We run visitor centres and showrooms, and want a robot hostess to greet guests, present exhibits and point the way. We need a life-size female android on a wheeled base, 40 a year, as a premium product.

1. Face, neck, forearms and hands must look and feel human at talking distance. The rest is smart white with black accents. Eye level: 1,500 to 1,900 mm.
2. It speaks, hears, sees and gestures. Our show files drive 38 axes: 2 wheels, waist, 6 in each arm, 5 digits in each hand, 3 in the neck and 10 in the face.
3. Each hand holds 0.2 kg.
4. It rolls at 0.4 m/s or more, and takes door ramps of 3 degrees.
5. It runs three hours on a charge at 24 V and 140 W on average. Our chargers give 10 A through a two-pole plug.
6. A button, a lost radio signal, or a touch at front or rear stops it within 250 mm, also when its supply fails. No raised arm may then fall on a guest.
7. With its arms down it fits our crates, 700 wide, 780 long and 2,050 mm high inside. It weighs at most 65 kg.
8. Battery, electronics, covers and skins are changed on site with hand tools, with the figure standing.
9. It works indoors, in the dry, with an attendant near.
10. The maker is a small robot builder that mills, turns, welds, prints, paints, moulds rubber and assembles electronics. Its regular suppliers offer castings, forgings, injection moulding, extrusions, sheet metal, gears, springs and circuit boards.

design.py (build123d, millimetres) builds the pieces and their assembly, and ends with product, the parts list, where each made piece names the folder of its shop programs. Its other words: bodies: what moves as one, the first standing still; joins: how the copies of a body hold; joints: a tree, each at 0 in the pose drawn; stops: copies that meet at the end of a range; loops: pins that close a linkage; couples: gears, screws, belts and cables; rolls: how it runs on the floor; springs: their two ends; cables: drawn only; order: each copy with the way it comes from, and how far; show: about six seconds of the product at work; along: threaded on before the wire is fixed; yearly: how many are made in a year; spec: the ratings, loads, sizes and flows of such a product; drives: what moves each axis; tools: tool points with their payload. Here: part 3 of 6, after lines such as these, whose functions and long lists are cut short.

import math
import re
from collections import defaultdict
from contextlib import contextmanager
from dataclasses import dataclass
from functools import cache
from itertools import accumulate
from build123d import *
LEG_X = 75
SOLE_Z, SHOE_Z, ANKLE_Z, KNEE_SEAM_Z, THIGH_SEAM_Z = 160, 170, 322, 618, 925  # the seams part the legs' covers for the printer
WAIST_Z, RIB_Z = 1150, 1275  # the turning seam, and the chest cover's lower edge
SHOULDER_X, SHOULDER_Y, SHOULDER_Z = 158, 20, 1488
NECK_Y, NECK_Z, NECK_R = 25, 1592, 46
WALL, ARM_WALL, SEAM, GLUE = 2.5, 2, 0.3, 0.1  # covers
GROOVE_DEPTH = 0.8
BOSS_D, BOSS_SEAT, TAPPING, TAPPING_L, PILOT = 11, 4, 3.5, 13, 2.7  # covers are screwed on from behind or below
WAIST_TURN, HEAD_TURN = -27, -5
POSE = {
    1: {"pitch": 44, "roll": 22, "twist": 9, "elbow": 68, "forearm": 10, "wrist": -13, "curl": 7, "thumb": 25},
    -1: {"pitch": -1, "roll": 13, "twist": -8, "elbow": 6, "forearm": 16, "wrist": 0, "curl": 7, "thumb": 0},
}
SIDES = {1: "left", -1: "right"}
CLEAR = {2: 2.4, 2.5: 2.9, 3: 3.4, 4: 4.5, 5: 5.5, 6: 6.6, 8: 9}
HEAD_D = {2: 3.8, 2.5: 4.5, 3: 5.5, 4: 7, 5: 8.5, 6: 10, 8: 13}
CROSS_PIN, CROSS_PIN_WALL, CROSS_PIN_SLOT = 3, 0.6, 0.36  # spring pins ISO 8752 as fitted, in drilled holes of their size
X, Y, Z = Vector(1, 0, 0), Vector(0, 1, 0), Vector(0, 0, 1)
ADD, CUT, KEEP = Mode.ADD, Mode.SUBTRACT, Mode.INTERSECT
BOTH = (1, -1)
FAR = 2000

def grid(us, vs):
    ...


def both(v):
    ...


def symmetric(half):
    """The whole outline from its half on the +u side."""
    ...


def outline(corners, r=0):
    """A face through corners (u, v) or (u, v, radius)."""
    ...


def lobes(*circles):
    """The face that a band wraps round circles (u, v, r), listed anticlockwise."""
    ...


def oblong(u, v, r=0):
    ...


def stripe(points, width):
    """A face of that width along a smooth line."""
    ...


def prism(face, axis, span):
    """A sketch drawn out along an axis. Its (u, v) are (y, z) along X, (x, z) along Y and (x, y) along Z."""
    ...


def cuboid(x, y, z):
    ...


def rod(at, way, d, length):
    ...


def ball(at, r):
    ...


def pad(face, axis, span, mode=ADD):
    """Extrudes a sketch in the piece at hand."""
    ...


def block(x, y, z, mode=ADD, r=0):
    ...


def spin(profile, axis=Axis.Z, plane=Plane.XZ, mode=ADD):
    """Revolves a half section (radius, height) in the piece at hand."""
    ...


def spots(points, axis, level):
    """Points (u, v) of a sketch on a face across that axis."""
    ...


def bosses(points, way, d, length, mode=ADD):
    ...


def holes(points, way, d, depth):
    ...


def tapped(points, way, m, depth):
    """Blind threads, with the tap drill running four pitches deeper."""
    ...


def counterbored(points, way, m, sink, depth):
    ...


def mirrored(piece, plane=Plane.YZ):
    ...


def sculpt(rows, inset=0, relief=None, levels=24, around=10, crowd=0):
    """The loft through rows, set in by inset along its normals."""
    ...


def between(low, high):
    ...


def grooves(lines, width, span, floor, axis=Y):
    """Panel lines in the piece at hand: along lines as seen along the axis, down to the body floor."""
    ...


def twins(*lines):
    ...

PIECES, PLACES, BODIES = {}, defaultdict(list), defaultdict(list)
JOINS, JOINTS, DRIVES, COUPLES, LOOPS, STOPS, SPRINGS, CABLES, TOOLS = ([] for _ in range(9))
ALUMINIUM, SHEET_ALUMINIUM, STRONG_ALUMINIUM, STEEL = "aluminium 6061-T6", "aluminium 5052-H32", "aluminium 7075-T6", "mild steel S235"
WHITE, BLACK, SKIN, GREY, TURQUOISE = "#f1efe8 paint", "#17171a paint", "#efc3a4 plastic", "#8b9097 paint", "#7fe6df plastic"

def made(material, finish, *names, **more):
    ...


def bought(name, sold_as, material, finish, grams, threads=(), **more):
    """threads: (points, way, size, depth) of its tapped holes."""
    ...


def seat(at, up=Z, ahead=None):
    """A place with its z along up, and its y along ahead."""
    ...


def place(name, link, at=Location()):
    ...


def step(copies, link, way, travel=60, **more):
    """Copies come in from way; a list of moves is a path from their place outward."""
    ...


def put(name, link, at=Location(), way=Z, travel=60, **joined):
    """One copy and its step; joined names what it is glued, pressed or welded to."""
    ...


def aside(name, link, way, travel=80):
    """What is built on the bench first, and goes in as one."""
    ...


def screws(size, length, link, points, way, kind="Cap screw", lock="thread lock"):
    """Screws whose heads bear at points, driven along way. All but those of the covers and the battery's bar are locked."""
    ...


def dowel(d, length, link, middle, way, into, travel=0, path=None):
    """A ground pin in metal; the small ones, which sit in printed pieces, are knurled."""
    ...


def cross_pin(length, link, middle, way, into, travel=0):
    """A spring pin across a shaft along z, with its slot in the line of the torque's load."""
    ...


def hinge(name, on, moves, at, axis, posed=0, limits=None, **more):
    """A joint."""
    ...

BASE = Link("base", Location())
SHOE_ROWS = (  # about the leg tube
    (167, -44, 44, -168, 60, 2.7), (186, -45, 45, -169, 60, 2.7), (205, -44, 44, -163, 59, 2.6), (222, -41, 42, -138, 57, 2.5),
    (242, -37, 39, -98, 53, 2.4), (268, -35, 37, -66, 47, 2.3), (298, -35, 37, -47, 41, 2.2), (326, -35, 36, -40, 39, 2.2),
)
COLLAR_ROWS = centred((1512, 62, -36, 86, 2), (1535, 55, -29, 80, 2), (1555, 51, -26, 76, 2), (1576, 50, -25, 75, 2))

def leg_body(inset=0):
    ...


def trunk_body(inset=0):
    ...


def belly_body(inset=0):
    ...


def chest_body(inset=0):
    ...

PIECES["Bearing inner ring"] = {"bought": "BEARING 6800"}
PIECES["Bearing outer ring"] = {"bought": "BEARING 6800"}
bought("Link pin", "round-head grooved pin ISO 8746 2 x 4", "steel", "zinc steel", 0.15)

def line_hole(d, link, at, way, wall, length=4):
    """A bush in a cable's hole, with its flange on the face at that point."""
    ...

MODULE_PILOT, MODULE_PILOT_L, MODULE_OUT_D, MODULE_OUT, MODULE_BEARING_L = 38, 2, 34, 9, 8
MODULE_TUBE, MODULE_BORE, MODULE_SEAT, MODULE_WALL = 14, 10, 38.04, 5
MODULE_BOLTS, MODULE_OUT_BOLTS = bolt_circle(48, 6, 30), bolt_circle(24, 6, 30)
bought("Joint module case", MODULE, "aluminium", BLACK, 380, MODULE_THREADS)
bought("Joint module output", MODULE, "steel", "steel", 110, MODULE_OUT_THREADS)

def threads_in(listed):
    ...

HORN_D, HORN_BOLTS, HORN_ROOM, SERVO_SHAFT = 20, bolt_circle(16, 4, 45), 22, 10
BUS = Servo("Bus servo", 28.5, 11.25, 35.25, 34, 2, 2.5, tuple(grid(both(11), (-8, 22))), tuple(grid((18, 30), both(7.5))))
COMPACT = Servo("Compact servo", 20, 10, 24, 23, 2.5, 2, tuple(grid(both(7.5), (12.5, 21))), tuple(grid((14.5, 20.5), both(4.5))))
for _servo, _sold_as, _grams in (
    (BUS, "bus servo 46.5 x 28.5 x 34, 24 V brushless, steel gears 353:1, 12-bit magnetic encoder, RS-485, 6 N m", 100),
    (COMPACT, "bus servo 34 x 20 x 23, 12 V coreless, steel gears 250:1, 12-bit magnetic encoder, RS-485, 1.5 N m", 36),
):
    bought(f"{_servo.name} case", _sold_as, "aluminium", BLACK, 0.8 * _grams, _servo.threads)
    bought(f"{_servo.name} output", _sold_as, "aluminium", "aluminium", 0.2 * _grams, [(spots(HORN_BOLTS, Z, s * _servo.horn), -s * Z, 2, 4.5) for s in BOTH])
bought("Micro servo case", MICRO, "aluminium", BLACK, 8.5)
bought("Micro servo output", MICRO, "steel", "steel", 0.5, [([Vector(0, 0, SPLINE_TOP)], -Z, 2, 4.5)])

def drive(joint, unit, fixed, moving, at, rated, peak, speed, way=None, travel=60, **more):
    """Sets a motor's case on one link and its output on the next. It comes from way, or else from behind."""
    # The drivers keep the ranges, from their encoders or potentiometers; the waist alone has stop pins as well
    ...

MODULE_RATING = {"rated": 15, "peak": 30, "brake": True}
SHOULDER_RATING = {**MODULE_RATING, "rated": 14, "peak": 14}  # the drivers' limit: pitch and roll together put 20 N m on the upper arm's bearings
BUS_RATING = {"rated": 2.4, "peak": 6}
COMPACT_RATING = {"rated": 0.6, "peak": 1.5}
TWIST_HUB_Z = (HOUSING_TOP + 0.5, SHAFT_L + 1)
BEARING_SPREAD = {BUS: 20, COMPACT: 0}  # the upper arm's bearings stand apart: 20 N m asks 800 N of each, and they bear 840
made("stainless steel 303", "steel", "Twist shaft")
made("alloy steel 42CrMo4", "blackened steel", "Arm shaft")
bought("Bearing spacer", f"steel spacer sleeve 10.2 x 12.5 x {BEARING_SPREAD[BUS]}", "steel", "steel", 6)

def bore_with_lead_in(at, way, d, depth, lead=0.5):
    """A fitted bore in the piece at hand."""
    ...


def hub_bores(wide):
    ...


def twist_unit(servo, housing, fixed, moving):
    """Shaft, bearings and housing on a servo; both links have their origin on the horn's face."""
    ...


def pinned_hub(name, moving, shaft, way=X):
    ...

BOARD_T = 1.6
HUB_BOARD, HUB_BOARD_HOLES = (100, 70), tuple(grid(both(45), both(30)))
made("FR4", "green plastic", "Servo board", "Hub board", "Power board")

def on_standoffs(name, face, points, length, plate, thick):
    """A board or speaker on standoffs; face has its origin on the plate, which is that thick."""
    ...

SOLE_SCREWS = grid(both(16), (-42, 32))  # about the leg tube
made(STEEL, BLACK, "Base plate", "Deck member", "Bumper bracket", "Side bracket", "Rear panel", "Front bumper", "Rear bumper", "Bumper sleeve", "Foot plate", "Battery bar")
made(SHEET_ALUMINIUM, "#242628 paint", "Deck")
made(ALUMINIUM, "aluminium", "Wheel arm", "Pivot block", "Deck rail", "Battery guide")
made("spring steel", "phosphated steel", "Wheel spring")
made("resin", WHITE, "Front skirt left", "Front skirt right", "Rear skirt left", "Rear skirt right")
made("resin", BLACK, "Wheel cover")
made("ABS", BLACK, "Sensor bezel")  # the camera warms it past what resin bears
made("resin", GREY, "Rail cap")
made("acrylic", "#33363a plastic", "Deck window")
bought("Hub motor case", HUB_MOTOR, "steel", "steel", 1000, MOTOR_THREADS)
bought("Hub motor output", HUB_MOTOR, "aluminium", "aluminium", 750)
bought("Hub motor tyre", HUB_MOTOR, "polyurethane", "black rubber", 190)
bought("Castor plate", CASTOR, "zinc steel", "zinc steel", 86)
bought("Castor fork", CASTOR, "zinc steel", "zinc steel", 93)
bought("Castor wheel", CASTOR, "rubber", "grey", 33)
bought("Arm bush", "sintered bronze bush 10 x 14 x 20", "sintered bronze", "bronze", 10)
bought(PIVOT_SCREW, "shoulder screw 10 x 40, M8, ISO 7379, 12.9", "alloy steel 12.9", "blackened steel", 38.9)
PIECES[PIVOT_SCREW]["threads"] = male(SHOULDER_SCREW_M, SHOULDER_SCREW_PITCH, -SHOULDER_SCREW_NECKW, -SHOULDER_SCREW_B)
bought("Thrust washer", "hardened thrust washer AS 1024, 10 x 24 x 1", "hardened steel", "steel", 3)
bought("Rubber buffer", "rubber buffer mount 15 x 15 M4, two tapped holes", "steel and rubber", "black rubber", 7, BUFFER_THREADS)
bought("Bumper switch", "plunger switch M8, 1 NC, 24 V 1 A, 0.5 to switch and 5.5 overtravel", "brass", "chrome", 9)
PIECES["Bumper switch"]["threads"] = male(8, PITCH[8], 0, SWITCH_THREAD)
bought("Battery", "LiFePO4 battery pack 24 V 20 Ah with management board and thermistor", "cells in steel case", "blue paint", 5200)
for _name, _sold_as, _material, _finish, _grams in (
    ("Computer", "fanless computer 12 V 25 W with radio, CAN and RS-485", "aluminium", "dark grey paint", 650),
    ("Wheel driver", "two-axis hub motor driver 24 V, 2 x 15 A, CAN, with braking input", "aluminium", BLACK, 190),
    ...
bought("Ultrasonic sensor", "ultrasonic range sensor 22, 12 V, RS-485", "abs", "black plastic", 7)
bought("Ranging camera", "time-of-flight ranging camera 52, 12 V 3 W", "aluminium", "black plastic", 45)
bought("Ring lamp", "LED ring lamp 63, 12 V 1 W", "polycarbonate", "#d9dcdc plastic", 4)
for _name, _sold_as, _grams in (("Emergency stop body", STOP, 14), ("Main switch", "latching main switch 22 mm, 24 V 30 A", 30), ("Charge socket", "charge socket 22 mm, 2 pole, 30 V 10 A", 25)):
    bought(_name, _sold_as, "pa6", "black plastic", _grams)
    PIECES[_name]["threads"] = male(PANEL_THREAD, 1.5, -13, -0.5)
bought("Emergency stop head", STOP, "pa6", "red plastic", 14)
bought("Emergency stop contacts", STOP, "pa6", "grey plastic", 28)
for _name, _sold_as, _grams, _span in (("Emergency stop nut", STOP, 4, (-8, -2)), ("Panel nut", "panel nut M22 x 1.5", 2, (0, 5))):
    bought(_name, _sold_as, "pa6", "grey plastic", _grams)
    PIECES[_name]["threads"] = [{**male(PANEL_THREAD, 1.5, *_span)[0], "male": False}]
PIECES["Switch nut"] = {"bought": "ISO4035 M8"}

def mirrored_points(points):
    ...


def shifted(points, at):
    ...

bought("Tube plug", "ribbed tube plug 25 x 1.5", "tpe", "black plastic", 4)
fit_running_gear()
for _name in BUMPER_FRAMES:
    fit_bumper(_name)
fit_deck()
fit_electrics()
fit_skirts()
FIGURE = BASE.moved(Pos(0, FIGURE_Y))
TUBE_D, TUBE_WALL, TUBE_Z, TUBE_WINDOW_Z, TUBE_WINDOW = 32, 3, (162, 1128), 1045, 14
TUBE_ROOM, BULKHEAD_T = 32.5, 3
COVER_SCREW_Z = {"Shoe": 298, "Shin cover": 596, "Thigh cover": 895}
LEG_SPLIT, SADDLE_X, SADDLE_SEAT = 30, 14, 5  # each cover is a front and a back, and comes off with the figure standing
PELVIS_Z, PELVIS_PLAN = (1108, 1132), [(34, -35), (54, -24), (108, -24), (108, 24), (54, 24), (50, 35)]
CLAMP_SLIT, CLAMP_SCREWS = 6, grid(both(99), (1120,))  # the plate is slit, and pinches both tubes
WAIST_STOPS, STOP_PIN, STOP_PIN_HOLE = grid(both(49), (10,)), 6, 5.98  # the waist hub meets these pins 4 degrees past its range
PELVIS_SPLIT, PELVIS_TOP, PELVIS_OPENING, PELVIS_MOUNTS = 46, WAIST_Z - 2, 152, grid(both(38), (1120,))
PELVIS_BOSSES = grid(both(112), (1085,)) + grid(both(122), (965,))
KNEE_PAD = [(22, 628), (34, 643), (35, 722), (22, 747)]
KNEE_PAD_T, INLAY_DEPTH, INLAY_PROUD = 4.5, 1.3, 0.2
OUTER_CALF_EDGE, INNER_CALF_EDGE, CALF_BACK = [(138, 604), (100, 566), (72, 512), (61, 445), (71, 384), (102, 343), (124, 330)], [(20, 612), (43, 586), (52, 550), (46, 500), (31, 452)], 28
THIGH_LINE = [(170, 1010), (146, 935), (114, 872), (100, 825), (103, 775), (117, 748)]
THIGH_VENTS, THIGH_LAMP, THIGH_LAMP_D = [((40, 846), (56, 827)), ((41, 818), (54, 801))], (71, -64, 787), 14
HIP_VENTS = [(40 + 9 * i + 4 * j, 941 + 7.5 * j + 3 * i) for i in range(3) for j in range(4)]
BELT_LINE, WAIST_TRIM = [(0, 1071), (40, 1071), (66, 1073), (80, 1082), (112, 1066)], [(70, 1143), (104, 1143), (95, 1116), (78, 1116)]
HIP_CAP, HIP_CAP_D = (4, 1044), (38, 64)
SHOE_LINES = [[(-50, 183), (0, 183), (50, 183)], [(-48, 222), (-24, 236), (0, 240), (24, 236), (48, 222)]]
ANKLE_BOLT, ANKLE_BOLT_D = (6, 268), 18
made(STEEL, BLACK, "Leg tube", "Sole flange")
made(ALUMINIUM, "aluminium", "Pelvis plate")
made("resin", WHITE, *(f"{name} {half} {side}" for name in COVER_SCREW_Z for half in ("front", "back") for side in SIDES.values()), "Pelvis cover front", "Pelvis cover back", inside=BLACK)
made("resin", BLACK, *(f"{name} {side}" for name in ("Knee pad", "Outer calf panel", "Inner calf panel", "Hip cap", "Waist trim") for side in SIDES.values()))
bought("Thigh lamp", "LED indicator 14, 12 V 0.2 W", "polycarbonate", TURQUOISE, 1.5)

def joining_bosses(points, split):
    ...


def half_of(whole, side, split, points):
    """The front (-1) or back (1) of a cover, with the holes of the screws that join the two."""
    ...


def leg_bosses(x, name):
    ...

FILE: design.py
def leg_room(body, x, name, *levels):
    """The hollow of a leg cover, less the bulkheads that steady it on the tube and the bosses of its screws."""
    z = COVER_SCREW_Z[name]
    with BuildPart() as ribs:
        for level in (z, *levels):
            pad(oblong((x - 7, x + 7), both(120)) + oblong((x - 120, x + 120), both(6)), Z, (level - BULKHEAD_T / 2, level + BULKHEAD_T / 2))
            bosses([Vector(x, 0, level - 7)], Z, TUBE_D + 8, 14)
        bosses([Vector(x, 0, z)], Y, BOSS_D, 120)
        holes([Vector(x, 0, 0)], Z, TUBE_ROOM, FAR)
        block((x - 3, x + 3), (TUBE_D / 2, TUBE_D / 2 + 2), (z - 5, z + 5))  # the pad that the screw draws onto the tube
    return body.cut(*ribs.solids(), *joining_bosses(leg_bosses(x, name), LEG_SPLIT))


def leg_front(whole, x, name):
    """In the piece at hand: it is pushed over the tube from the front."""
    add(half_of(whole, -1, LEG_SPLIT, leg_bosses(x, name)))
    block((x - TUBE_D / 2 - 0.4, x + TUBE_D / 2 + 0.4), (0, LEG_SPLIT + 1), (0, FAR), CUT)


def leg_back(whole, x, name):
    """Its saddles lie on the tube, which it is screwed to."""
    at = Vector(x, TUBE_D / 2, COVER_SCREW_Z[name])
    with BuildPart() as back:
        add(half_of(whole, 1, LEG_SPLIT, leg_bosses(x, name)))
        add(whole & cuboid((x - SADDLE_X, x + SADDLE_X), (0, LEG_SPLIT), (0, FAR)))
        holes([at - Y], Y, CLEAR[3], 10)
        holes([at + Y * SADDLE_SEAT], Y, HEAD_D[3] + 1, 120)
    return back.part


@cache
def shoe():
    with BuildPart() as cover:
        add(sculpt(SHOE_ROWS) & between(SHOE_Z, ANKLE_Z))
        add(rod((0, *ANKLE_BOLT), X, ANKLE_BOLT_D, 39))
        add(leg_room(sculpt(SHOE_ROWS, WALL), 0, "Shoe"), mode=CUT)
        grooves(SHOE_LINES[:1], 1.6, both(200), sculpt(SHOE_ROWS, GROOVE_DEPTH))
    return cover.part


def make_shoe_front_left():
    with BuildPart() as front:
        leg_front(shoe(), 0, "Shoe")
        grooves(SHOE_LINES[1:], 4, (-200, -20), sculpt(SHOE_ROWS, GROOVE_DEPTH))
        holes([Vector(30, *ANKLE_BOLT)], X, ANKLE_BOLT_D - 6, 20)
    return front.part


def make_shoe_back_left():
    return leg_back(shoe(), 0, "Shoe")


def calf_patch(edge, x, gap=0):
    """What lies between a calf panel's front edge and the side x."""
    way = math.copysign(gap, x - LEG_X)
    line = Edge.make_spline([Vector(u + way, v) for u, v in edge])
    a, b = line @ 0, line @ 1
    corners = [b, Vector(x, b.Y), Vector(x, a.Y), a]
    return prism(Face(Wire([line, *(Edge.make_line(p, q) for p, q in zip(corners, corners[1:]))])), Y, (-120, CALF_BACK - gap))


def inlay(patch, body, depth=INLAY_DEPTH, proud=INLAY_PROUD):
    """The piece that fills a recess in a sculpted body, or with no depth lies on it."""
    with BuildPart() as piece:
        add(patch & body(-proud))
        add(body(depth - GLUE), mode=CUT)
    return piece.part


def recess(patch, body):
    add(patch.cut(body(INLAY_DEPTH)), mode=CUT)


@cache
def leg_cover(name, low, high):
    with BuildPart() as cover:
        add(leg_body() & between(low, high))
        add(leg_room(leg_body(WALL), LEG_X, name, low + 20), mode=CUT)
    return cover.part


def make_shin_cover_front_left():
    with BuildPart() as front:
        leg_front(leg_cover("Shin cover", ANKLE_Z, KNEE_SEAM_Z), LEG_X, "Shin cover")
        recess(calf_patch(OUTER_CALF_EDGE, 160), leg_body)
        recess(calf_patch(INNER_CALF_EDGE, 0), leg_body)
    return front.part


def make_shin_cover_back_left():
    return leg_back(leg_cover("Shin cover", ANKLE_Z, KNEE_SEAM_Z), LEG_X, "Shin cover")


def make_outer_calf_panel_left():
    return inlay(calf_patch(OUTER_CALF_EDGE, 160, SEAM), leg_body)


def make_inner_calf_panel_left():
    return inlay(calf_patch(INNER_CALF_EDGE, 0, SEAM), leg_body)


def slot(a, b, width):
    return lobes((*a, width / 2), (*b, width / 2))


def make_thigh_cover_front_left():
    with BuildPart() as front:
        leg_front(leg_cover("Thigh cover", KNEE_SEAM_Z, THIGH_SEAM_Z), LEG_X, "Thigh cover")
        grooves([THIGH_LINE], 1.6, (-120, 0), leg_body(GROOVE_DEPTH))
        for a, b in THIGH_VENTS:
            pad(slot(a, b, 5), Y, (-120, -20), CUT)
        holes([Vector(THIGH_LAMP) + Y * 10], -Y, THIGH_LAMP_D + 2 * GLUE, 30)
    return front.part


def make_thigh_cover_back_left():
    return leg_back(leg_cover("Thigh cover", KNEE_SEAM_Z, THIGH_SEAM_Z), LEG_X, "Thigh cover")


def make_thigh_lamp():
    with BuildPart() as lamp:
        spin([(0, -8), (THIGH_LAMP_D / 2, -8), (THIGH_LAMP_D / 2, 2.5, 1.5), (0, 2.5)])
    return lamp.part


def make_knee_pad_left():
    with BuildPart() as knee:
        add(inlay(prism(outline(shifted(symmetric(KNEE_PAD), (LEG_X, 0)), 5), Y, (-120, 0)), leg_body, 0, KNEE_PAD_T))
        for s in BOTH:
            pad(slot((LEG_X + 15 * s, 735), (LEG_X + 9 * s, 722), 4), Y, (-120, 0), CUT)
    return knee.part


def mounting_holes(points):
    """For the screws that hold the back of a cover on the frame."""
    holes(points, Y, CLEAR[4], BOSS_SEAT)
    holes([p + Y * BOSS_SEAT for p in points], Y, BOSS_D - 3, 100)


def hips(inset):
    """Trunk and both thighs as one body."""
    left = leg_body(inset) & between(THIGH_SEAM_Z - 5, FAR)
    return trunk_body(inset).fuse(left, left.mirror(Plane.YZ))


def trim_patch(gap=0):
    return prism(outline(WAIST_TRIM, 2) if not gap else Face(outline(WAIST_TRIM, 2).outer_wire().offset_2d(-gap)), Y, (-120, -20))


@cache
def pelvis_cover():
    with BuildPart() as cover:
        add(hips(0) & between(THIGH_SEAM_Z, PELVIS_TOP))
        room = (hips(WALL) & between(0, PELVIS_TOP - WALL)).cut(*joining_bosses(PELVIS_BOSSES, PELVIS_SPLIT), *(rod(p, Y, BOSS_D, 100) for p in spots(PELVIS_MOUNTS, Y, PELVIS_SPLIT)))
        add(room, mode=CUT)
        holes([Vector(0, 0, PELVIS_TOP - WALL - 1)], Z, PELVIS_OPENING, 10)
    return cover.part


def make_pelvis_cover_front():
    with BuildPart() as cover:
        add(half_of(pelvis_cover(), -1, PELVIS_SPLIT, PELVIS_BOSSES))
        block(both(PELVIS_OPENING / 2), (0, PELVIS_SPLIT + 1), (PELVIS_TOP - WALL - 1, FAR), CUT)
        grooves([sorted(symmetric(BELT_LINE))], 1.6, (-120, -20), trunk_body(GROOVE_DEPTH))
        holes(spots(mirrored_points(HIP_VENTS), Y, -40), -Y, 4, 80)
        for patch in (trim_patch(), trim_patch().mirror(Plane.YZ)):
            recess(patch, trunk_body)
    return cover.part


def make_pelvis_cover_back():
    with BuildPart() as cover:
        add(half_of(pelvis_cover(), 1, PELVIS_SPLIT, PELVIS_BOSSES))
        mounts = spots(PELVIS_MOUNTS, Y, PELVIS_PLAN[-1][1])
        bosses(mounts, Y, BOSS_D, PELVIS_SPLIT - PELVIS_PLAN[-1][1])
        mounting_holes(mounts)
    return cover.part


def make_waist_trim_left():
    return inlay(trim_patch(SEAM), trunk_body)


def make_hip_cap_left():
    y, z = HIP_CAP
    with BuildPart() as cap:
        add(rod((120, y, z), X, HIP_CAP_D[1], 80) & leg_body(-3))
        add(leg_body(-GLUE), mode=CUT)
        add(trunk_body(-0.5), mode=CUT)
        add(rod((120, y, z), X, HIP_CAP_D[0], 80).cut(leg_body(-1.5)), mode=CUT)
    return cap.part


def make_shoe_front_right():
    return mirrored(make_shoe_front_left())


def make_shoe_back_right():
    return mirrored(make_shoe_back_left())


def make_shin_cover_front_right():
    return mirrored(make_shin_cover_front_left())


def make_shin_cover_back_right():
    return mirrored(make_shin_cover_back_left())


def make_thigh_cover_front_right():
    return mirrored(make_thigh_cover_front_left())


def make_thigh_cover_back_right():
    return mirrored(make_thigh_cover_back_left())


def make_knee_pad_right():
    return mirrored(make_knee_pad_left())


def make_outer_calf_panel_right():
    return mirrored(make_outer_calf_panel_left())


def make_inner_calf_panel_right():
    return mirrored(make_inner_calf_panel_left())


def make_waist_trim_right():
    return mirrored(make_waist_trim_left())


def make_hip_cap_right():
    return mirrored(make_hip_cap_left())


def fit_legs():
    tubes = []
    for s, side in SIDES.items():
        leg = FIGURE.moved(Pos(s * LEG_X, 0))
        with aside(f"{side} leg", BASE, Z, 20):
            flange = put("Sole flange", leg, Pos(0, 0, SOLE_Z))
            tube = put("Leg tube", leg, travel=20, weld=flange)  # MIG fillet all round
        screws(8, 18, leg, spots(SOLE_SCREWS, Z, SHOE_Z), -Z)
        tubes.append(tube)
        for way in (X, -X):
            line_hole(TUBE_WINDOW, leg, way * (TUBE_D / 2) + Z * TUBE_WINDOW_Z, way, tube)
    with aside("pelvis plate", FIGURE, Z, 40):
        plate = put("Pelvis plate", FIGURE)
        for at in spots(WAIST_STOPS, Z, PELVIS_Z[1]):
            dowel(STOP_PIN, 24, FIGURE, at, Z, [plate])
    screws(6, 35, FIGURE, spots(CLAMP_SCREWS, Y, PELVIS_PLAN[2][1]), Y)
    JOINS.extend([plate, tube, "clamp"] for tube in tubes)


def close_legs():
    for s, side in SIDES.items():
        leg = FIGURE.moved(Pos(s * LEG_X, 0))
        for name, z in COVER_SCREW_Z.items():
            on = leg if name == "Shoe" else FIGURE
            put(f"{name} back {side}", on, way=Y, travel=40)
            screws(3, 8, leg, [Vector(0, TUBE_D / 2 + SADDLE_SEAT, z)], -Y, lock=None)
            if name == "Shoe":
                put(f"Shoe front {side}", on, way=-Y, travel=100)
            else:
                with aside(f"{side} {name.lower()}", FIGURE, -Y, 60):
                    front = put(f"{name} front {side}", on)
                    if name == "Shin cover":
                        put(f"Outer calf panel {side}", FIGURE, way=Vector(s, -0.4, 0), glue=front)
                        put(f"Inner calf panel {side}", FIGURE, way=Vector(-s, -0.6, 0), glue=front)
                    else:
                        put(f"Knee pad {side}", FIGURE, way=-Y, travel=40, glue=front)
                        put("Thigh lamp", FIGURE, seat((s * THIGH_LAMP[0], *THIGH_LAMP[1:]), -Y), -Y, 20, glue=front)
            screws(TAPPING, TAPPING_L, leg, spots(leg_bosses(0, name), Y, LEG_SPLIT + BOSS_SEAT), -Y, "Tapping screw")


def close_pelvis():
    put("Pelvis cover back", FIGURE, way=Y, travel=80)
    screws(4, 10, FIGURE, spots(PELVIS_MOUNTS, Y, PELVIS_PLAN[-1][1] + BOSS_SEAT), -Y, lock=None)
    front = put("Pelvis cover front", FIGURE, way=-Y, travel=150)
    screws(TAPPING, TAPPING_L, FIGURE, spots(PELVIS_BOSSES, Y, PELVIS_SPLIT + BOSS_SEAT), -Y, "Tapping screw")
    for s, side in SIDES.items():
        put(f"Waist trim {side}", FIGURE, way=-Y, travel=20, glue=front)
        put(f"Hip cap {side}", FIGURE, way=s * X, travel=20, glue=front)


fit_legs()


# ---------------------------------------------------------------- Torso, about the waist axis
WAIST_FACE = PELVIS_Z[1] - MODULE_WALL
SPINE_Y, SPINE_T, SPINE_X, SPINE_FLARE, SPINE_TOP = (-18, 58), 5, 32, (1335, 1442), 1497
WAIST_HUB_Z = (WAIST_FACE + MODULE_OUT, WAIST_FACE + MODULE_OUT + 20)
WAIST_HUB_SCREWS, WAIST_HUB_SINK = grid(both(24), (WAIST_HUB_Z[0] + 5, WAIST_HUB_Z[1] - 5)), 14
LINK_FLANGE = (46, 51)  # the shoulder link's flange, inward from the shoulder's centre
PITCH_FACE = SHOULDER_X - LINK_FLANGE[1] - MODULE_OUT
MOUNT_T, MOUNT_LOW, MOUNT_R, MOUNT_SCREW_Z = 8, 1444, 31, (1452, 1472, 1490)
NECK_DECK_Z, NECK_DECK_X, NECK_DECK_SCREWS = (1484, 1496), 46, grid(both(36), (1490,))
NECK_SERVO, NECK_CRANK, NECK_CRANK_T = (38, 1452), 22, 4
NECK_SERVO_Y = SPINE_Y[1] - BUS.thick / 2
POST_D, POST_SCREWS, NECK_CABLE_Y = 20, grid(both(5.5), (NECK_Y,)), 46
NECK_WAYS, NECK_WAY_D, NECK_CABLE_D, WAIST_CABLE_D = grid(both(18), (9,)), 18, 16, 14
SPINE_WINDOW_D, SPINE_WINDOWS, SPINE_CABLE_WINDOWS = 34, grid((0,), (1240,)), grid((0,), (1348, 1460))
SPEAKER_Z, SPEAKER_W, SPEAKER_HOLES, SPEAKER_T = 1292, 52, grid(both(21), both(21)), 2
HUB_BOARD_Z = 1408
CONVERTER, CONVERTER_Z, CONVERTER_HOLES = (54, 66, 22), (1215, 1310), grid(both(21), both(26))
BODY_SPLIT = SHOULDER_Y
BELLY_Z, BELLY_BOSSES, BELLY_MOUNTS = (WAIST_Z + 1, RIB_Z + 3), grid(both(92), (1172,)) + grid(both(82), (1255,)), grid(both(14), (1172,))
CHEST_BOSSES, CHEST_MOUNTS, SHOULDER_OPENING = grid(both(88), (1300,)) + grid(both(101), (1402,)), grid(both(72), (1462,)), 54
BELLY_ARCS = [[(0, 1234), (24, 1238), (46, 1252)], [(0, 1187), (28, 1193), (54, 1214)], [(0, 1161), (30, 1161), (60, 1162)]]
BELLY_VENTS = [[(38, 1270), (50, 1270), (45, 1256)], [(49, 1215), (58, 1223), (66, 1214), (57, 1208)], [(52, 1165.5), (60, 1177), (70, 1176), (74, 1165.5)]]
BELLY_LINES = [[(62, 1228), (80, 1240), (98, 1232), (116, 1226)], [(72, 1186), (88, 1198), (104, 1188), (130, 1176)]]
GRILLE = [(58, 1277), (34, 1307)]
STERNUM = [(0, 1369), (20, 1354), (6, 1382), (0, 1407)]
CHEST_TRIM = [(26, 1490), (78, 1510), (106, 1482), (72, 1488)]
RIB_VENT, CHEST_LAMP, CHEST_LAMP_D = [(84, 1330), (104, 1342), (116, 1364)], (0, -60, 1484), 20
NECK_SQUEEZE = 0.3  # the chest covers draw onto the neck's skin
YOKE_Z, YOKE_T, COLLAR_TOP, COLLAR_NOTCH = 1521, 1.8, ((-40, 1553), (90, 1575)), 12
COLLAR_ACCENT = [(16, 1528), (36, 1533), (42, 1545), (36, 1553), (27, 1553), (18, 1542)]

made(ALUMINIUM, "aluminium", "Waist hub", "Shoulder mount", "Neck deck")
made(SHEET_ALUMINIUM, "aluminium", "Spine plate front", "Spine plate back")
made("resin", WHITE, "Belly cover front", "Belly cover back", "Chest cover front", "Chest cover back", inside=BLACK)
made("resin", BLACK, "Speaker grille", "Sternum trim", "Chest trim left", "Chest trim right", "Collar back", "Collar left", "Collar right")
made("resin", TURQUOISE, "Collar accent left", "Collar accent right")
CONVERTER_THREADS = [(spots(CONVERTER_HOLES, Z, 0), Z, 3, 6)]
bought("Servo converter 12 V", "DC-DC converter 24 V to 12 V 10 A", "aluminium", "aluminium", 160, CONVERTER_THREADS)
bought("Servo converter 6 V", "DC-DC converter 24 V to 6 V 15 A", "aluminium", "aluminium", 160, CONVERTER_THREADS)
bought("Loudspeaker", "full-range loudspeaker 52 x 52 x 32 with amplifier, 12 V 5 W", "zinc steel", "black plastic", 110)
bought("Chest lamp", "LED indicator 20 with microphone, 12 V 0.3 W", "polycarbonate", "#d2f3f0 plastic", 3)


def hub_window():
    return oblong(both(17), (22, SPINE_Y[1] - 8), 8)


def make_waist_hub():
    low, top = WAIST_HUB_Z
    with BuildPart() as hub:
        block(both(SPINE_X), SPINE_Y, WAIST_HUB_Z, r=3)
        holes([Vector(0, 0, low)], Z, WAIST_CABLE_D, top - low)
        counterbored(spots(MODULE_OUT_BOLTS, Z, top), -Z, 3, WAIST_HUB_SINK, top - low)
        pad(hub_window(), Z, WAIST_HUB_Z, CUT)
        for y, way in zip(SPINE_Y, (Y, -Y)):
            tapped(spots(WAIST_HUB_SCREWS, Y, y), way, 4, 9)
    return hub.part


def mount_screws():
    return grid(both(PITCH_FACE + MOUNT_T / 2), MOUNT_SCREW_Z)


def spine_plate(clear, threads, windows):
    """Drawn in x and z, from y = 0 to its thickness. clear and threads: points by screw size."""
    wide = PITCH_FACE + MOUNT_T + 1
    with BuildPart() as plate:
        pad(outline(symmetric([(SPINE_X, WAIST_HUB_Z[0], 3), (SPINE_X, SPINE_FLARE[0], 40), (wide, SPINE_FLARE[1], 12), (wide, SPINE_TOP, 5)])), Y, (0, SPINE_T))
        holes(spots(WAIST_HUB_SCREWS + mount_screws() + NECK_DECK_SCREWS, Y, 0), Y, CLEAR[4], SPINE_T)
        for m, points in clear.items():
            holes(spots(points, Y, 0), Y, CLEAR[m], SPINE_T)
        for m, points in threads.items():
            holes(spots(points, Y, 0), Y, m, SPINE_T)
        for d, points in windows.items():
            holes(spots(points, Y, 0), Y, d, SPINE_T)
    return plate.part


def make_spine_plate_front():
    return spine_plate({3: shifted(SPEAKER_HOLES, (0, SPEAKER_Z)) + shifted(HUB_BOARD_HOLES, (0, HUB_BOARD_Z))}, {}, {SPINE_WINDOW_D: SPINE_WINDOWS + SPINE_CABLE_WINDOWS})


def neck_servo_screws():
    return [(s * NECK_SERVO[0] + u, NECK_SERVO[1] - v) for s in BOTH for u, v in BUS.face_holes]


def make_spine_plate_back():
    clear = {2.5: neck_servo_screws(), 3: [p for z in CONVERTER_Z for p in shifted(CONVERTER_HOLES, (0, z))]}
    return spine_plate(clear, {4: BELLY_MOUNTS + CHEST_MOUNTS}, {HORN_D + 1: mirrored_points([NECK_SERVO]), 30: grid((0,), (1385, 1440))})


def make_shoulder_mount():
    """Drawn about the module's axis, z, with y up."""
    half, low, top = (SPINE_Y[1] - SPINE_Y[0]) / 2, MOUNT_LOW - SHOULDER_Z, SPINE_TOP - SHOULDER_Z
    with BuildPart() as mount:
        pad(outline(symmetric([(half, low, 2), (half, top, 3), (16, MOUNT_R, 16)])), Z, (0, MOUNT_T))
        bore_with_lead_in((0, 0, 0), Z, MODULE_SEAT, MOUNT_T)
        counterbored(spots(MODULE_BOLTS, Z, MOUNT_T), -Z, 3, MOUNT_T - MODULE_WALL, MOUNT_T)
        for s in BOTH:
            tapped([Vector(s * half, z - SHOULDER_Z, MOUNT_T / 2) for z in MOUNT_SCREW_Z], -s * X, 4, 8)
    return mount.part


def make_neck_deck():
    low, top = NECK_DECK_Z
    with BuildPart() as deck:
        block(both(NECK_DECK_X), SPINE_Y, NECK_DECK_Z, r=4)
        holes(spots(NECK_WAYS, Z, low), Z, NECK_WAY_D, top - low)
        holes([Vector(0, NECK_CABLE_Y, low)], Z, NECK_CABLE_D, top - low)
        holes(spots(POST_SCREWS, Z, low), Z, CLEAR[4], top - low)
        for s in BOTH:  # the arms' cables turn into the shoulders here
            block((s * 32, s * FAR), (SHOULDER_Y - 18, SHOULDER_Y + 14), NECK_DECK_Z, CUT, r=6)
        for y, way in zip(SPINE_Y, (Y, -Y)):
            tapped(spots(NECK_DECK_SCREWS, Y, y), way, 4, 9)
    return deck.part


def servo_converter():
    with BuildPart() as converter:
        block(both(CONVERTER[0] / 2), both(CONVERTER[1] / 2), (0, CONVERTER[2]), r=3)
        for x in range(-20, 20, 8):
            block((x + 2, x + 6), both(CONVERTER[1]), (CONVERTER[2] - 5, CONVERTER[2]), CUT)
        threads_in(CONVERTER_THREADS)
    return converter.part


def make_servo_converter_12_v():
    return servo_converter()


def make_servo_converter_6_v():
    return servo_converter()


def make_loudspeaker():
    with BuildPart() as speaker:
        block(both(SPEAKER_W / 2), both(SPEAKER_W / 2), (0, SPEAKER_T), r=4)
        spin([(0, -30), (20, -30), (20, -16), (15, -16), (23, 0), (0, 0)])
        spin([(0, -4), (7, -7), (21, SPEAKER_T), (0, SPEAKER_T)], mode=CUT)
        holes(spots(SPEAKER_HOLES, Z, 0), Z, CLEAR[3], SPEAKER_T)
    return speaker.part


def body_cover(body, span, points, mounts):
    with BuildPart() as cover:
        add(body() & between(*span))
        room = body(WALL).cut(*joining_bosses(points, BODY_SPLIT), *(rod(p, Y, BOSS_D, 100) for p in spots(mounts, Y, SPINE_Y[1] + SPINE_T)))
        add(room, mode=CUT)
    return cover.part


def front_patch(corners, gap=0, r=1.5):
    face = outline(corners, r)
    return prism(Face(face.outer_wire().offset_2d(-gap)) if gap else face, Y, (-160, -5))


@cache
def belly_cover():
    return body_cover(belly_body, BELLY_Z, BELLY_BOSSES, BELLY_MOUNTS)


def make_belly_cover_front():
    with BuildPart() as cover:
        add(half_of(belly_cover(), -1, BODY_SPLIT, BELLY_BOSSES))
        for arc in BELLY_ARCS:
            pad(stripe(sorted(symmetric(arc)), 4), Y, (-160, -30), CUT)
        add([front_patch(vent) for vent in twins(*BELLY_VENTS)], mode=CUT)
        grooves(twins(*BELLY_LINES), 1.8, (-160, BODY_SPLIT + 1), belly_body(GROOVE_DEPTH))
    return cover.part


def make_belly_cover_back():
    with BuildPart() as cover:
        add(half_of(belly_cover(), 1, BODY_SPLIT, BELLY_BOSSES))
        mounting_holes(spots(BELLY_MOUNTS, Y, SPINE_Y[1] + SPINE_T))
        for z in (1205, 1220, 1235):  # air for the converters
            pad(slot((-35, z), (35, z), 4), Y, (SPINE_Y[1], 160), CUT)
    return cover.part


@cache
def chest_cover():
    with BuildPart() as cover:
        add(body_cover(chest_body, (RIB_Z - 1, FAR), CHEST_BOSSES, CHEST_MOUNTS))
        holes([Vector(0, NECK_Y, SPINE_TOP)], Z, 2 * (NECK_R - NECK_SQUEEZE), 100)
        holes([Vector(-SHOULDER_X, SHOULDER_Y, SHOULDER_Z)], X, SHOULDER_OPENING, 2 * SHOULDER_X)
    return cover.part


def grille_slots():
    for x in range(-28, 29, 8):
        pad(slot((x, 1286), (x, 1298), 3), Y, (-160, -30), CUT)


def make_chest_cover_front():
    with BuildPart() as cover:
        add(half_of(chest_cover(), -1, BODY_SPLIT, CHEST_BOSSES))
        for corners in (symmetric(GRILLE), symmetric(STERNUM), *twins(CHEST_TRIM)):
            recess(front_patch(corners), chest_body)
        grille_slots()
        for line in twins(RIB_VENT):
            pad(stripe(line, 6), Y, (-160, -10), CUT)
        holes([Vector(CHEST_LAMP) + Y * 12], -Y, CHEST_LAMP_D + 2 * GLUE, 40)
    return cover.part


def make_chest_cover_back():
    with BuildPart() as cover:
        add(half_of(chest_cover(), 1, BODY_SPLIT, CHEST_BOSSES))
        mounting_holes(spots(CHEST_MOUNTS, Y, SPINE_Y[1] + SPINE_T))
        for z in (1400, 1415, 1430):  # air for the drives
            pad(slot((-45, z), (45, z), 4), Y, (SPINE_Y[1], 160), CUT)
    return cover.part


def make_speaker_grille():
    with BuildPart() as grille:
        add(inlay(front_patch(symmetric(GRILLE), SEAM), chest_body))
        grille_slots()
    return grille.part


def make_sternum_trim():
    return inlay(front_patch(symmetric(STERNUM), SEAM), chest_body)


def make_chest_trim_left():
    return inlay(front_patch(CHEST_TRIM, SEAM), chest_body)


def make_chest_trim_right():
    return mirrored(make_chest_trim_left())


def make_chest_lamp():
    with BuildPart() as lamp:
        spin([(0, -9), (CHEST_LAMP_D / 2, -9), (CHEST_LAMP_D / 2, 4, 2), (0, 4)])
    return lamp.part


def collar_body(inset=0):
    return sculpt(COLLAR_ROWS, inset, levels=10)


@cache
def collar():
    """It parts where the chest's covers part, and each piece comes off with its cover."""
    (front, low), (back, high) = COLLAR_TOP
    with BuildPart() as ring:
        add(collar_body() & prism(outline([(front, YOKE_Z - 4), (back, YOKE_Z - 4), (back, high), (front, low)]), X, both(100)))
        add(chest_body(-YOKE_T) & cuboid(both(SHOULDER_X), (-8, FAR), (YOKE_Z, FAR)))
        add(chest_body(-GLUE), mode=CUT)
        holes([Vector(0, NECK_Y, SPINE_TOP)], Z, 2 * NECK_R + 0.6, 100)
        pad(outline(symmetric([(COLLAR_NOTCH - 3, SPINE_TOP), (COLLAR_NOTCH, 1540), (COLLAR_NOTCH + 14, 1560)])), Y, (-100, 0), CUT)
    return ring.part


def make_collar_back():
    with BuildPart() as back:
        add(collar() & cuboid(both(FAR), (BODY_SPLIT, FAR), (0, FAR)))
    return back.part


def make_collar_left():
    with BuildPart() as left:
        add(collar() & cuboid((0, FAR), (-FAR, BODY_SPLIT - SEAM), (0, FAR)))
        recess(front_patch(COLLAR_ACCENT, r=3), collar_body)
    return left.part


def make_collar_right():
    return mirrored(make_collar_left())


def make_collar_accent_left():
    return inlay(front_patch(COLLAR_ACCENT, SEAM, 3).cut(chest_body(-SEAM)), collar_body, proud=0.6)


def make_collar_accent_right():
    return mirrored(make_collar_accent_left())


TORSO = hinge("waist", FIGURE, "torso", (0, 0, WAIST_FACE), Z, WAIST_TURN, (-30, 30))
SHOULDERS = {s: hinge(f"{side} shoulder pitch", TORSO.moved(Pos(s * SHOULDER_X, SHOULDER_Y, SHOULDER_Z)), f"{side} shoulder", (0, 0, 0), -X, POSE[s]["pitch"], (-30, 120)) for s, side in SIDES.items()}


def fit_torso():
    drive("waist", "Joint module", FIGURE, TORSO, Pos(0, 0, WAIST_FACE), speed=40, way=[-Z * 32, -Y * 120], **MODULE_RATING)
    screws(3, 10, FIGURE, spots(MODULE_BOLTS, Z, PELVIS_Z[1]), -Z)
    hub = put("Waist hub", TORSO)
    screws(3, 12, TORSO, spots(MODULE_OUT_BOLTS, Z, WAIST_HUB_Z[1] - WAIST_HUB_SINK), -Z)
    line_hole(WAIST_CABLE_D, TORSO, Z * WAIST_HUB_Z[1], Z, hub)
    back, front = SPINE_Y[1] + SPINE_T, SPINE_Y[0] - SPINE_T
    put("Spine plate back", TORSO, Pos(0, SPINE_Y[1]), Y)
    screws(4, 12, TORSO, spots(WAIST_HUB_SCREWS, Y, back), -Y)
    for name, z in zip(("Servo converter 12 V", "Servo converter 6 V"), CONVERTER_Z):
        put(name, TORSO, seat((0, SPINE_Y[1], z), -Y, Z), -Y)
        screws(3, 10, TORSO, spots(shifted(CONVERTER_HOLES, (0, z)), Y, back), -Y, "Button screw")
    for s, side in SIDES.items():
        at = seat((s * PITCH_FACE, SHOULDER_Y, SHOULDER_Z), s * X, Z)
        put("Shoulder mount", TORSO, at, -Y)
        screws(4, 12, TORSO, spots(grid((s * (PITCH_FACE + MOUNT_T / 2),), MOUNT_SCREW_Z), Y, back), -Y, "Button screw")
        centre = Pos(-s * SHOULDER_X, -SHOULDER_Y, -SHOULDER_Z)
        drive(f"{side} shoulder pitch", "Joint module", TORSO, SHOULDERS[s].moved(centre), at, speed=90, travel=20, **SHOULDER_RATING)
        screws(3, 10, TORSO.moved(at), spots(MODULE_BOLTS, Z, MODULE_WALL), -Z)
    fit_neck()
    with aside("front plate", TORSO, -Y, 40):
        plate = put("Spine plate front", TORSO, Pos(0, front))
        for at in spots(SPINE_CABLE_WINDOWS, Y, front):
            line_hole(SPINE_WINDOW_D, TORSO, at, -Y, plate)
        on_standoffs("Loudspeaker", TORSO.moved(seat((0, front, SPEAKER_Z), -Y, Z)), SPEAKER_HOLES, 40, SPINE_T, SPEAKER_T)
        on_standoffs("Hub board", TORSO.moved(seat((0, front, HUB_BOARD_Z), -Y, Z)), HUB_BOARD_HOLES, 8, SPINE_T, BOARD_T)
    screws(4, 12, TORSO, spots(WAIST_HUB_SCREWS, Y, front), Y)
    screws(4, 12, TORSO, spots(mount_screws() + NECK_DECK_SCREWS, Y, front), Y, "Button screw")
    close_legs()
    close_pelvis()
    neck = put("Neck skin", TORSO, Pos(0, NECK_Y, NECK_Z), travel=200)
    put("Belly cover back", TORSO, way=Y, travel=100)
    screws(4, 8, TORSO, spots(BELLY_MOUNTS, Y, back + BOSS_SEAT), -Y, lock=None)
    put("Belly cover front", TORSO, way=-Y, travel=130)
    with aside("chest back", TORSO, Y, 100):
        cover = put("Chest cover back", TORSO)
        put("Collar back", TORSO, glue=cover)
    JOINS.append([neck, cover, "clamp"])
    screws(4, 8, TORSO, spots(CHEST_MOUNTS, Y, back + BOSS_SEAT), -Y, lock=None)
    with aside("chest front", TORSO, -Y, 130):
        cover = put("Chest cover front", TORSO)
        for name in ("Speaker grille", "Sternum trim", "Chest trim left", "Chest trim right"):
            put(name, TORSO, way=-Y, glue=cover)
        put("Chest lamp", TORSO, seat(CHEST_LAMP, -Y), -Y, 25, glue=cover)
        for side in SIDES.values():
            put(f"Collar accent {side}", TORSO, way=-Y, travel=20, glue=put(f"Collar {side}", TORSO, glue=cover))
    screws(TAPPING, TAPPING_L, TORSO, spots(BELLY_BOSSES + CHEST_BOSSES, Y, BODY_SPLIT + BOSS_SEAT), -Y, "Tapping screw")


# ---------------------------------------------------------------- Neck: two cranks and push rods tilt a rocker on a universal joint
CARDAN_D, CARDAN_HALF, CARDAN_BORE, CARDAN_PIN_Z, CARDAN_CROSS, CARDAN_TRUNNION = 16, 20, 8, 15.5, 6, 4
ROCKER_Z, ROCKER_X, ROCKER_Y, ROCKER_SINK = (11, 25), 16, (-26, 26), 8  # about the joint's centre
BALL_D, BALL_L, BALL_EYE, PUSH_ROD_D = 7, 12, 10, 4  # the rod buckles at 990 N; the crank gives 270
UPPER_BALL = (ROCKER_X + BALL_L / 2, -20, 18)
LOWER_BALL = (NECK_SERVO[0] - NECK_CRANK, NECK_SERVO_Y - BUS.horn - NECK_CRANK_T - BALL_L / 2 - NECK_Y, NECK_SERVO[1] - NECK_Z)
PUSH_ROD_L = math.dist(UPPER_BALL, LOWER_BALL)
NECK_SKIN_T, NECK_SKIN_Z, NAPE_Z = 3, (SPINE_TOP - NECK_Z, 27), 14  # low at the nape, where the yaw servo leans back
YAW_SERVO_Z = ROCKER_Z[1] + COMPACT.thick / 2
YAW_HORN = NECK_Z + YAW_SERVO_Z + COMPACT.horn
HEAD_HUB_Y, HEAD_HUB_SCREWS = (-10, 28), grid((10, 22), (TWIST_HUB_Z[0] + 4.5, TWIST_HUB_Z[1] - 4.5))

made(ALUMINIUM, "aluminium", "Neck post", "Neck rocker", "Head hub")
made(SHEET_ALUMINIUM, "aluminium", "Neck crank")
made("silicone", SKIN, "Neck skin")
CARDAN = "universal joint DIN 808, 16 x 40, bore 8"
bought("Universal joint yoke", CARDAN, "steel", "blackened steel", 15)
bought("Universal joint cross", CARDAN, "steel", "steel", 2.5)
PUSH_ROD = "push rod 4 with two M3 ball links, 158 between centres"
bought("Push rod", PUSH_ROD, "steel", "steel", 17)
bought("Push rod ball", PUSH_ROD, "steel", "chrome", 1.3)


def neck_post_profile():
    low, seat_z, top, r = NECK_DECK_Z[1] - NECK_Z, -CARDAN_HALF, 8.5 - CARDAN_HALF, CARDAN_BORE / 2 - 0.01
    return [(0, low), (POST_D / 2, low), (POST_D / 2, low + 16), (CARDAN_D / 2, low + 20), (CARDAN_D / 2, seat_z), (r, seat_z), (r, top - 0.5), (r - 0.5, top), (0, top)]


def make_neck_post():
    with BuildPart() as post:
        spin(neck_post_profile())
        tapped(spots(shifted(POST_SCREWS, (0, -NECK_Y)), Z, NECK_DECK_Z[1] - NECK_Z), Z, 4, 9)
        holes([Vector(-CARDAN_D, 0, -CARDAN_PIN_Z)], X, CROSS_PIN, 2 * CARDAN_D)
    return post.part


def make_universal_joint_yoke():
    """The lower yoke, with its cheeks on x."""
    r = CARDAN_D / 2
    with BuildPart() as yoke:
        bosses([Vector(0, 0, -CARDAN_HALF)], Z, CARDAN_D, CARDAN_HALF + 4)
        pad(outline(symmetric([(r, -CARDAN_HALF), (r, -10), (3.4, -8), (3.4, 3.4, 3.3)])), X, both(r), KEEP)
        block(both(5), both(r), (-9.5, 5), CUT)
        holes([Vector(0, 0, -CARDAN_HALF)], Z, CARDAN_BORE, 9)
        holes([Vector(-r, 0, 0)], X, CARDAN_TRUNNION + 0.06, CARDAN_D)
        holes([Vector(-r, 0, -CARDAN_PIN_Z)], X, CROSS_PIN, CARDAN_D)
    return yoke.part


def make_universal_joint_cross():
    with BuildPart() as cross:
        Box(CARDAN_CROSS, CARDAN_CROSS, CARDAN_CROSS)
        for way in (X, Y):
            bosses([way * -7.4], way, CARDAN_TRUNNION, 14.8)
            bosses([way * -4.95], way, CARDAN_TRUNNION + 1, 9.9)
    return cross.part


def make_neck_rocker():
    low, top = ROCKER_Z
    with BuildPart() as rocker:
        pad(outline(symmetric([(ROCKER_X, ROCKER_Y[0], 3), (ROCKER_X, 6, 6), (12, 12, 6), (12, ROCKER_Y[1], 5)])), Z, ROCKER_Z)
        bore_with_lead_in((0, 0, low), Z, CARDAN_D + 0.03, top - low)
        holes([Vector(0, 0, top)], -Z, HORN_ROOM, 3)
        counterbored(spots(COMPACT.face_holes, Z, low), Z, 2, ROCKER_SINK, top - low)
        holes([Vector(0, ROCKER_Y[0], CARDAN_PIN_Z)], Y, CROSS_PIN, ROCKER_Y[1] - ROCKER_Y[0])
        for s in BOTH:
            tapped([Vector(s * ROCKER_X, *UPPER_BALL[1:])], -s * X, 3, 8)
    return rocker.part


def make_neck_crank():
    with BuildPart() as crank:
        pad(lobes((0, 0, HORN_D / 2 + 3), (0, NECK_CRANK, 6)), Z, (0, NECK_CRANK_T))
        holes(spots(HORN_BOLTS, Z, 0), Z, CLEAR[2], NECK_CRANK_T)
        holes([Vector(0, NECK_CRANK)], Z, 3, NECK_CRANK_T)
    return crank.part


def make_push_rod():
    """Its lower eye faces y, its upper eye x."""
    with BuildPart() as link:
        bosses([Vector()], Z, PUSH_ROD_D, PUSH_ROD_L)
        for z, way, inward in ((0, Y, Z), (PUSH_ROD_L, X, -Z)):
            bosses([Z * z - way * 1.4], way, BALL_EYE, 2.8)
            bosses([Z * z + inward * 4.5], inward, 4.6, 13)
            add(ball(Z * z, BALL_D / 2 + 0.04), mode=CUT)
    return link.part


def make_push_rod_ball():
    with BuildPart() as sphere:
        Sphere(BALL_D / 2)
        spin([(0, -BALL_L / 2), (2.75, -BALL_L / 2), (1.9, -3), (1.9, 3), (2.75, BALL_L / 2), (0, BALL_L / 2)])
        holes([Z * -BALL_L], Z, 3.05, 2 * BALL_L)
    return sphere.part


def make_head_hub():
    with BuildPart() as hub:
        block(both(COMPACT.thick / 2), HEAD_HUB_Y, TWIST_HUB_Z, r=2)
        hub_bores(COMPACT.thick)
        holes(spots(HEAD_HUB_SCREWS, X, -COMPACT.thick / 2), X, 3, COMPACT.thick)
    return hub.part


def neck_body(inset=0):
    """A column that ends in a ball, about which the head tilts."""
    r = NECK_R - inset
    column = rod(Z * (NECK_SKIN_Z[0] - 2), Z, 2 * r, 2 - NECK_SKIN_Z[0])
    low, top = NECK_SKIN_Z
    return column.fuse(Solid.make_sphere(r, angle1=0)) & prism(outline([(-50, low), (50, low), (50, NAPE_Z), (0, top), (-50, top)]), X, both(50))


def make_neck_skin():
    with BuildPart() as skin:
        add(neck_body())
        add(neck_body(NECK_SKIN_T), mode=CUT)
    return skin.part


NECK = TORSO.moved(Pos(0, NECK_Y, NECK_Z))
NECK_CROSS = hinge("neck pitch", NECK, "neck cross", (0, 0, 0), X, 0, (-25, 25))
ROCKER = hinge("neck roll", NECK_CROSS, "neck rocker", (0, 0, 0), Y, 0, (-15, 15))
HEAD = hinge("neck yaw", ROCKER.moved(Pos(0, 0, -NECK_Z)), "head", (0, 0, YAW_HORN), Z, HEAD_TURN, (-50, 50))


def fit_neck():
    back, cranks = SPINE_Y[1] + SPINE_T, {}
    for s, joint, other in ((1, "neck pitch", "neck roll"), (-1, "neck roll", "neck pitch")):
        at = seat((s * NECK_SERVO[0], NECK_SERVO_Y, NECK_SERVO[1]), -Y, -Z)
        cranks[s] = hinge(f"{SIDES[s]} neck crank", TORSO, f"{SIDES[s]} neck crank", at.position, Y)
        drive(joint, "Bus servo", TORSO, cranks[s], at, speed=80, way=-Y, **BUS_RATING, **{"with": other})
        horn = cranks[s].moved(seat(at.position - Y * BUS.horn, -Y, -s * X))
        put("Neck crank", horn, travel=20)
        screws(2, 8, horn, spots(HORN_BOLTS, Z, NECK_CRANK_T), -Z)
    screws(2.5, 8, TORSO, spots(neck_servo_screws(), Y, back), -Y)
    with aside("neck deck", TORSO, Z, 60):
        line_hole(NECK_CABLE_D, TORSO, (0, NECK_CABLE_Y, NECK_DECK_Z[1]), Z, put("Neck deck", TORSO))
        post = put("Neck post", NECK)
        screws(4, 18, TORSO, spots(POST_SCREWS, Z, NECK_DECK_Z[0]), Z)
    screws(4, 12, TORSO, spots(NECK_DECK_SCREWS, Y, back), -Y, "Button screw")
    with aside("neck top", TORSO, Z, 30):
        rocker = put("Neck rocker", ROCKER)
        lower, upper = place("Universal joint yoke", NECK), place("Universal joint yoke", ROCKER, seat((0, 0, 0), -Z, X))
        step([lower, place("Universal joint cross", NECK_CROSS), upper], NECK, -Z, 20)
        cross_pin(24, ROCKER, (0, 0, CARDAN_PIN_Z), -Y, [rocker, upper], 42)
        yaw = HEAD.moved(Pos(0, 0, NECK_Z))
        drive("neck yaw", "Compact servo", ROCKER, yaw, Pos(0, 0, YAW_SERVO_Z), speed=100, way=Z, travel=20, **COMPACT_RATING)
        screws(2, 10, ROCKER, spots(COMPACT.face_holes, Z, ROCKER_Z[0] + ROCKER_SINK), Z)
        horn = Pos(0, 0, YAW_HORN - NECK_Z)
        pinned_hub("Head hub", yaw.moved(horn), twist_unit(COMPACT, "Small twist housing", ROCKER.moved(horn), yaw.moved(horn)))
    cross_pin(CARDAN_D, NECK, (0, 0, -CARDAN_PIN_Z), X, [post, lower])
    for s, side in SIDES.items():
        low, high = (Vector(s * p[0], *p[1:]) for p in (LOWER_BALL, UPPER_BALL))
        crank, push = NECK.named(cranks[s].name), NECK.named(f"{side} push rod")
        along = (high - low).normalized()
        JOINTS.append({"name": f"{side} push rod", "type": "ball", "on": crank.name, "moves": push.name, "at": NECK.point(low), "axis": NECK.way(along), "range": [-20, 20]})
        LOOPS.append({"between": [push.name, ROCKER.name], "type": "ball", "at": NECK.point(high)})
        unit = [place("Push rod ball", crank, seat(low, Y)), place("Push rod", push, seat(low, along, Y - along * along.Y)), place("Push rod ball", ROCKER, seat(high, X))]
        step(unit, NECK, along, 190)
        screws(3, 16, crank, [low - Y * (BALL_L / 2)], Y)
        screws(3, 18, ROCKER, [high + X * (s * BALL_L / 2)], -s * X, "Button screw")


fit_torso()


# ---------------------------------------------------------------- Arms, hanging, about the shoulder's centre
ROLL_FACE, LINK_RING, LINK_HALF, ARM_CABLE_D = 13.5, 29.5, 16, 12
ROLL_OUT, ROLL_PLATE_T, ROLL_PLATE_R = ROLL_FACE + MODULE_OUT, 5, 17.5
TWIST_HORN = -72
ARM_HUB_Z = TWIST_HORN - BEARING_SPREAD[BUS]
HOUSING_X, HOUSING_FAR, HOUSING_SCREWS = 16, 27, grid(both(10), (5, 31))
CAP_LOW, CAP_SLOT, CAP_SCREW_Z, RIB_W, RIB_SINK = -76, (-6, 20), (-48, -62), 6, 3
CAP_BOSSES, CAP_PAD = grid((28,), (-32, -62)), 3.2
ARM_HUB_X, ARM_PLATE_T, ARM_PLATE_END, ARM_COVER_SCREW_Z = 11.5, 2.5, -222, (-140, -165)
ARM_WINDOW_Z, ARM_SPLIT, ARM_BOSSES = -182, 8, grid(both(28), (-140, -195))
ARM_HUB_SCREWS = grid(both(7.5), (TWIST_HUB_Z[0] + 3.6, TWIST_HUB_Z[1] - 3.6))
ELBOW_RANGE, ELBOW_R, ELBOW_HALF, ELBOW_NOTCH, ELBOW_GAP = 115, 25.5, 32.5, 26, 0.75
FOREARM_HORN, FOREARM_PLATE_T, FOREARM_PLATE_R = -59.5, 2.5, 12.5
SMALL_HOUSING_Y, SMALL_HOUSING_SCREWS, CUFF_SCREW_Z, CUFF_LOW = (-13, 26), grid(both(6), (7,)), 2, -69
CUFF_SPLIT, CUFF_BOSSES = 4, grid(both(30), (-36,))  # the cuff comes off with the hand in place
CABLE_GROOVE, ELBOW_GUARD, ELBOW_GUARD_T = 4.5, [(16, -52), (24, -36), (24, -15), (19, -2)], 2.2
ARM_LINE = [(-42, -118), (-18, -126), (0, -152), (16, -176), (42, -182)]
# Forearm frame, about the elbow, and the five finger servos in it
FRAME_HALF, FRAME_WEB, FRAME_STEP, FRAME_TONGUE, FRAME_END = 12.5, 5, -166, -189, -204
FINGER_SERVOS = {"thumb": (-15, -106.5), "little": (15, -106.5), "middle": (0, -106.5), "index": (-8.5, -140.5), "ring": (8.5, -140.5)}
TENDON_RUNS = {"thumb": (-1, -12.5), "index": (-1, -9), "middle": (1, -5.5), "ring": (1, 5.5), "little": (1, 12.5)}  # the side of the drum that it leaves, and its eye in the guide
GUIDE_Z, GUIDE_Y, GUIDE_FOOT, GUIDE_SCREWS = (-174, -170), 11, 3, grid(both(4.5), (-178,))
FRAME_BOARD_Z, CORE_SCREW_Z, SKIN_T, SKIN_STRETCH, CORE_T = -126, -81, 2, 0.2, 1.3
FOREARM_SKIN_Z, FOREARM_CORE_Z, CORE_SPLIT, CORE_BOSSES = (-211, -70), (-200, -70), 1, grid(both(25), (-84,))
DRUM_D, DRUM_ROOT, TENDON_D, TENDON_ARM = 14.6, 12.6, 0.6, 3.8  # the last: the tendon's mean lever about a finger joint
DRUM_R = (DRUM_ROOT + TENDON_D) / 2  # 270 degrees wind up 31: 16 for the finger, and 11 that the wrist's swing takes
FORK_T, FORK_WEB, FORK_HALF, FORK_SCREWS = 1.5, -14.5, 7, [(0, 0)]
# Hand, about the wrist. The skin ends at the knuckles, and the fingers are bare
FINGERS = {"index": (-24, "Ring finger base"), "middle": (-8, "Middle finger base"), "ring": (8, "Ring finger base"), "little": (24, "Little finger base")}
PHALANGES = {  # length, radius at its own pivot and at its far end
    "Middle finger base": (39, 7.6, 6.9), "Ring finger base": (35, 7.6, 6.9), "Little finger base": (26, 7.6, 6.9),
    "Finger middle": (23, 6.9, 6.3), "Fingertip": (15, 6.3, 5.4), "Thumb base": (46, 9.5, 8), "Thumb tip": (25, 8, 6.4),
}
CURL, TONGUE_W, KNUCKLE_GAP, KNUCKLE_WALL, TENDON_Y, BLADE_HUB, DIGIT_PIN_L = 80, 4.4, 0.3, 2.4, 3.6, 4.9, 10
CORD_WAYS = {1: 1.6, -1: 2}  # of the tendon on the palm's side, and of the elastic cord on the back that opens the finger
THUMB_ROOT, THUMB_RIM, HAND_SKIN_Z = Pos(-30, 5, -40) * Rot(2, 24, -50), (16, 12.5), (-71, 3)
WRIST_POCKET, PALM_SCREW_Z = [(12.4, -13.9, 2), (13, -10.5, 1), (17.5, -9, 2), (17.5, 9, 2), (13, 10.5, 1), (12.4, 13.9, 2)], -51.5
TENDON_ENTRY = {"thumb": (-13, 9), "index": (-8, 10), "middle": (-3, 10.3), "ring": (3, 10.3), "little": (8, 10)}

made(STRONG_ALUMINIUM, "black anodised aluminium", "Shoulder link", "Roll plate")
made(ALUMINIUM, "black anodised aluminium", "Twist housing", "Small twist housing", "Arm hub", "Forearm frame")
made(SHEET_ALUMINIUM, "black anodised aluminium", "Upper arm plate", "Forearm plate")
made("stainless steel 304", "steel", "Wrist fork")
PIECES["Clinch nut M3"] = {"bought": "CLINCH M3", "material": "hardened stainless steel"}  # A286, the kind that is made for stainless sheet
made("resin", BLACK, *(f"Shoulder cap {half} {side}" for half in ("front", "back") for side in SIDES.values()), "Elbow barrel", "Elbow cap", "Elbow guard", "Tendon drum", "Tendon guide")
made("resin", WHITE, "Upper arm cover front left", "Upper arm cover front right", "Upper arm cover back", "Forearm cuff front", "Forearm cuff back", inside=BLACK)
made("resin", SKIN, "Forearm core front", "Forearm core back", "Palm left", "Palm right", *PHALANGES)
made("silicone", SKIN, "Forearm skin", "Hand skin left", "Hand skin right")

def make_shoulder_link():
    """The left one; turned over, it is the right one."""
    inner, outer = (-v for v in LINK_FLANGE)
    with BuildPart() as link:
        pad(outline([(outer, -LINK_HALF), (0, -LINK_HALF), (0, LINK_HALF), (outer, LINK_HALF)]), Y, (ROLL_FACE, ROLL_FACE + MODULE_WALL))
        bosses([Y * ROLL_FACE], Y, 2 * LINK_RING, MODULE_WALL)
        fillet(link.edges().filter_by(Axis.Y).filter_by_position(Axis.X, -LINK_RING + 1, -1), 8)
        block((outer, inner), (-LINK_HALF - 1, ROLL_FACE), both(LINK_HALF))
        bore_with_lead_in(Y * ROLL_FACE, Y, MODULE_SEAT, MODULE_WALL)
        holes(spots(MODULE_BOLTS, Y, ROLL_FACE), Y, CLEAR[3], MODULE_WALL)
        holes(spots(MODULE_OUT_BOLTS, X, outer), X, CLEAR[3], inner - outer)
        holes([X * outer], X, ARM_CABLE_D, inner - outer)
    return link.part
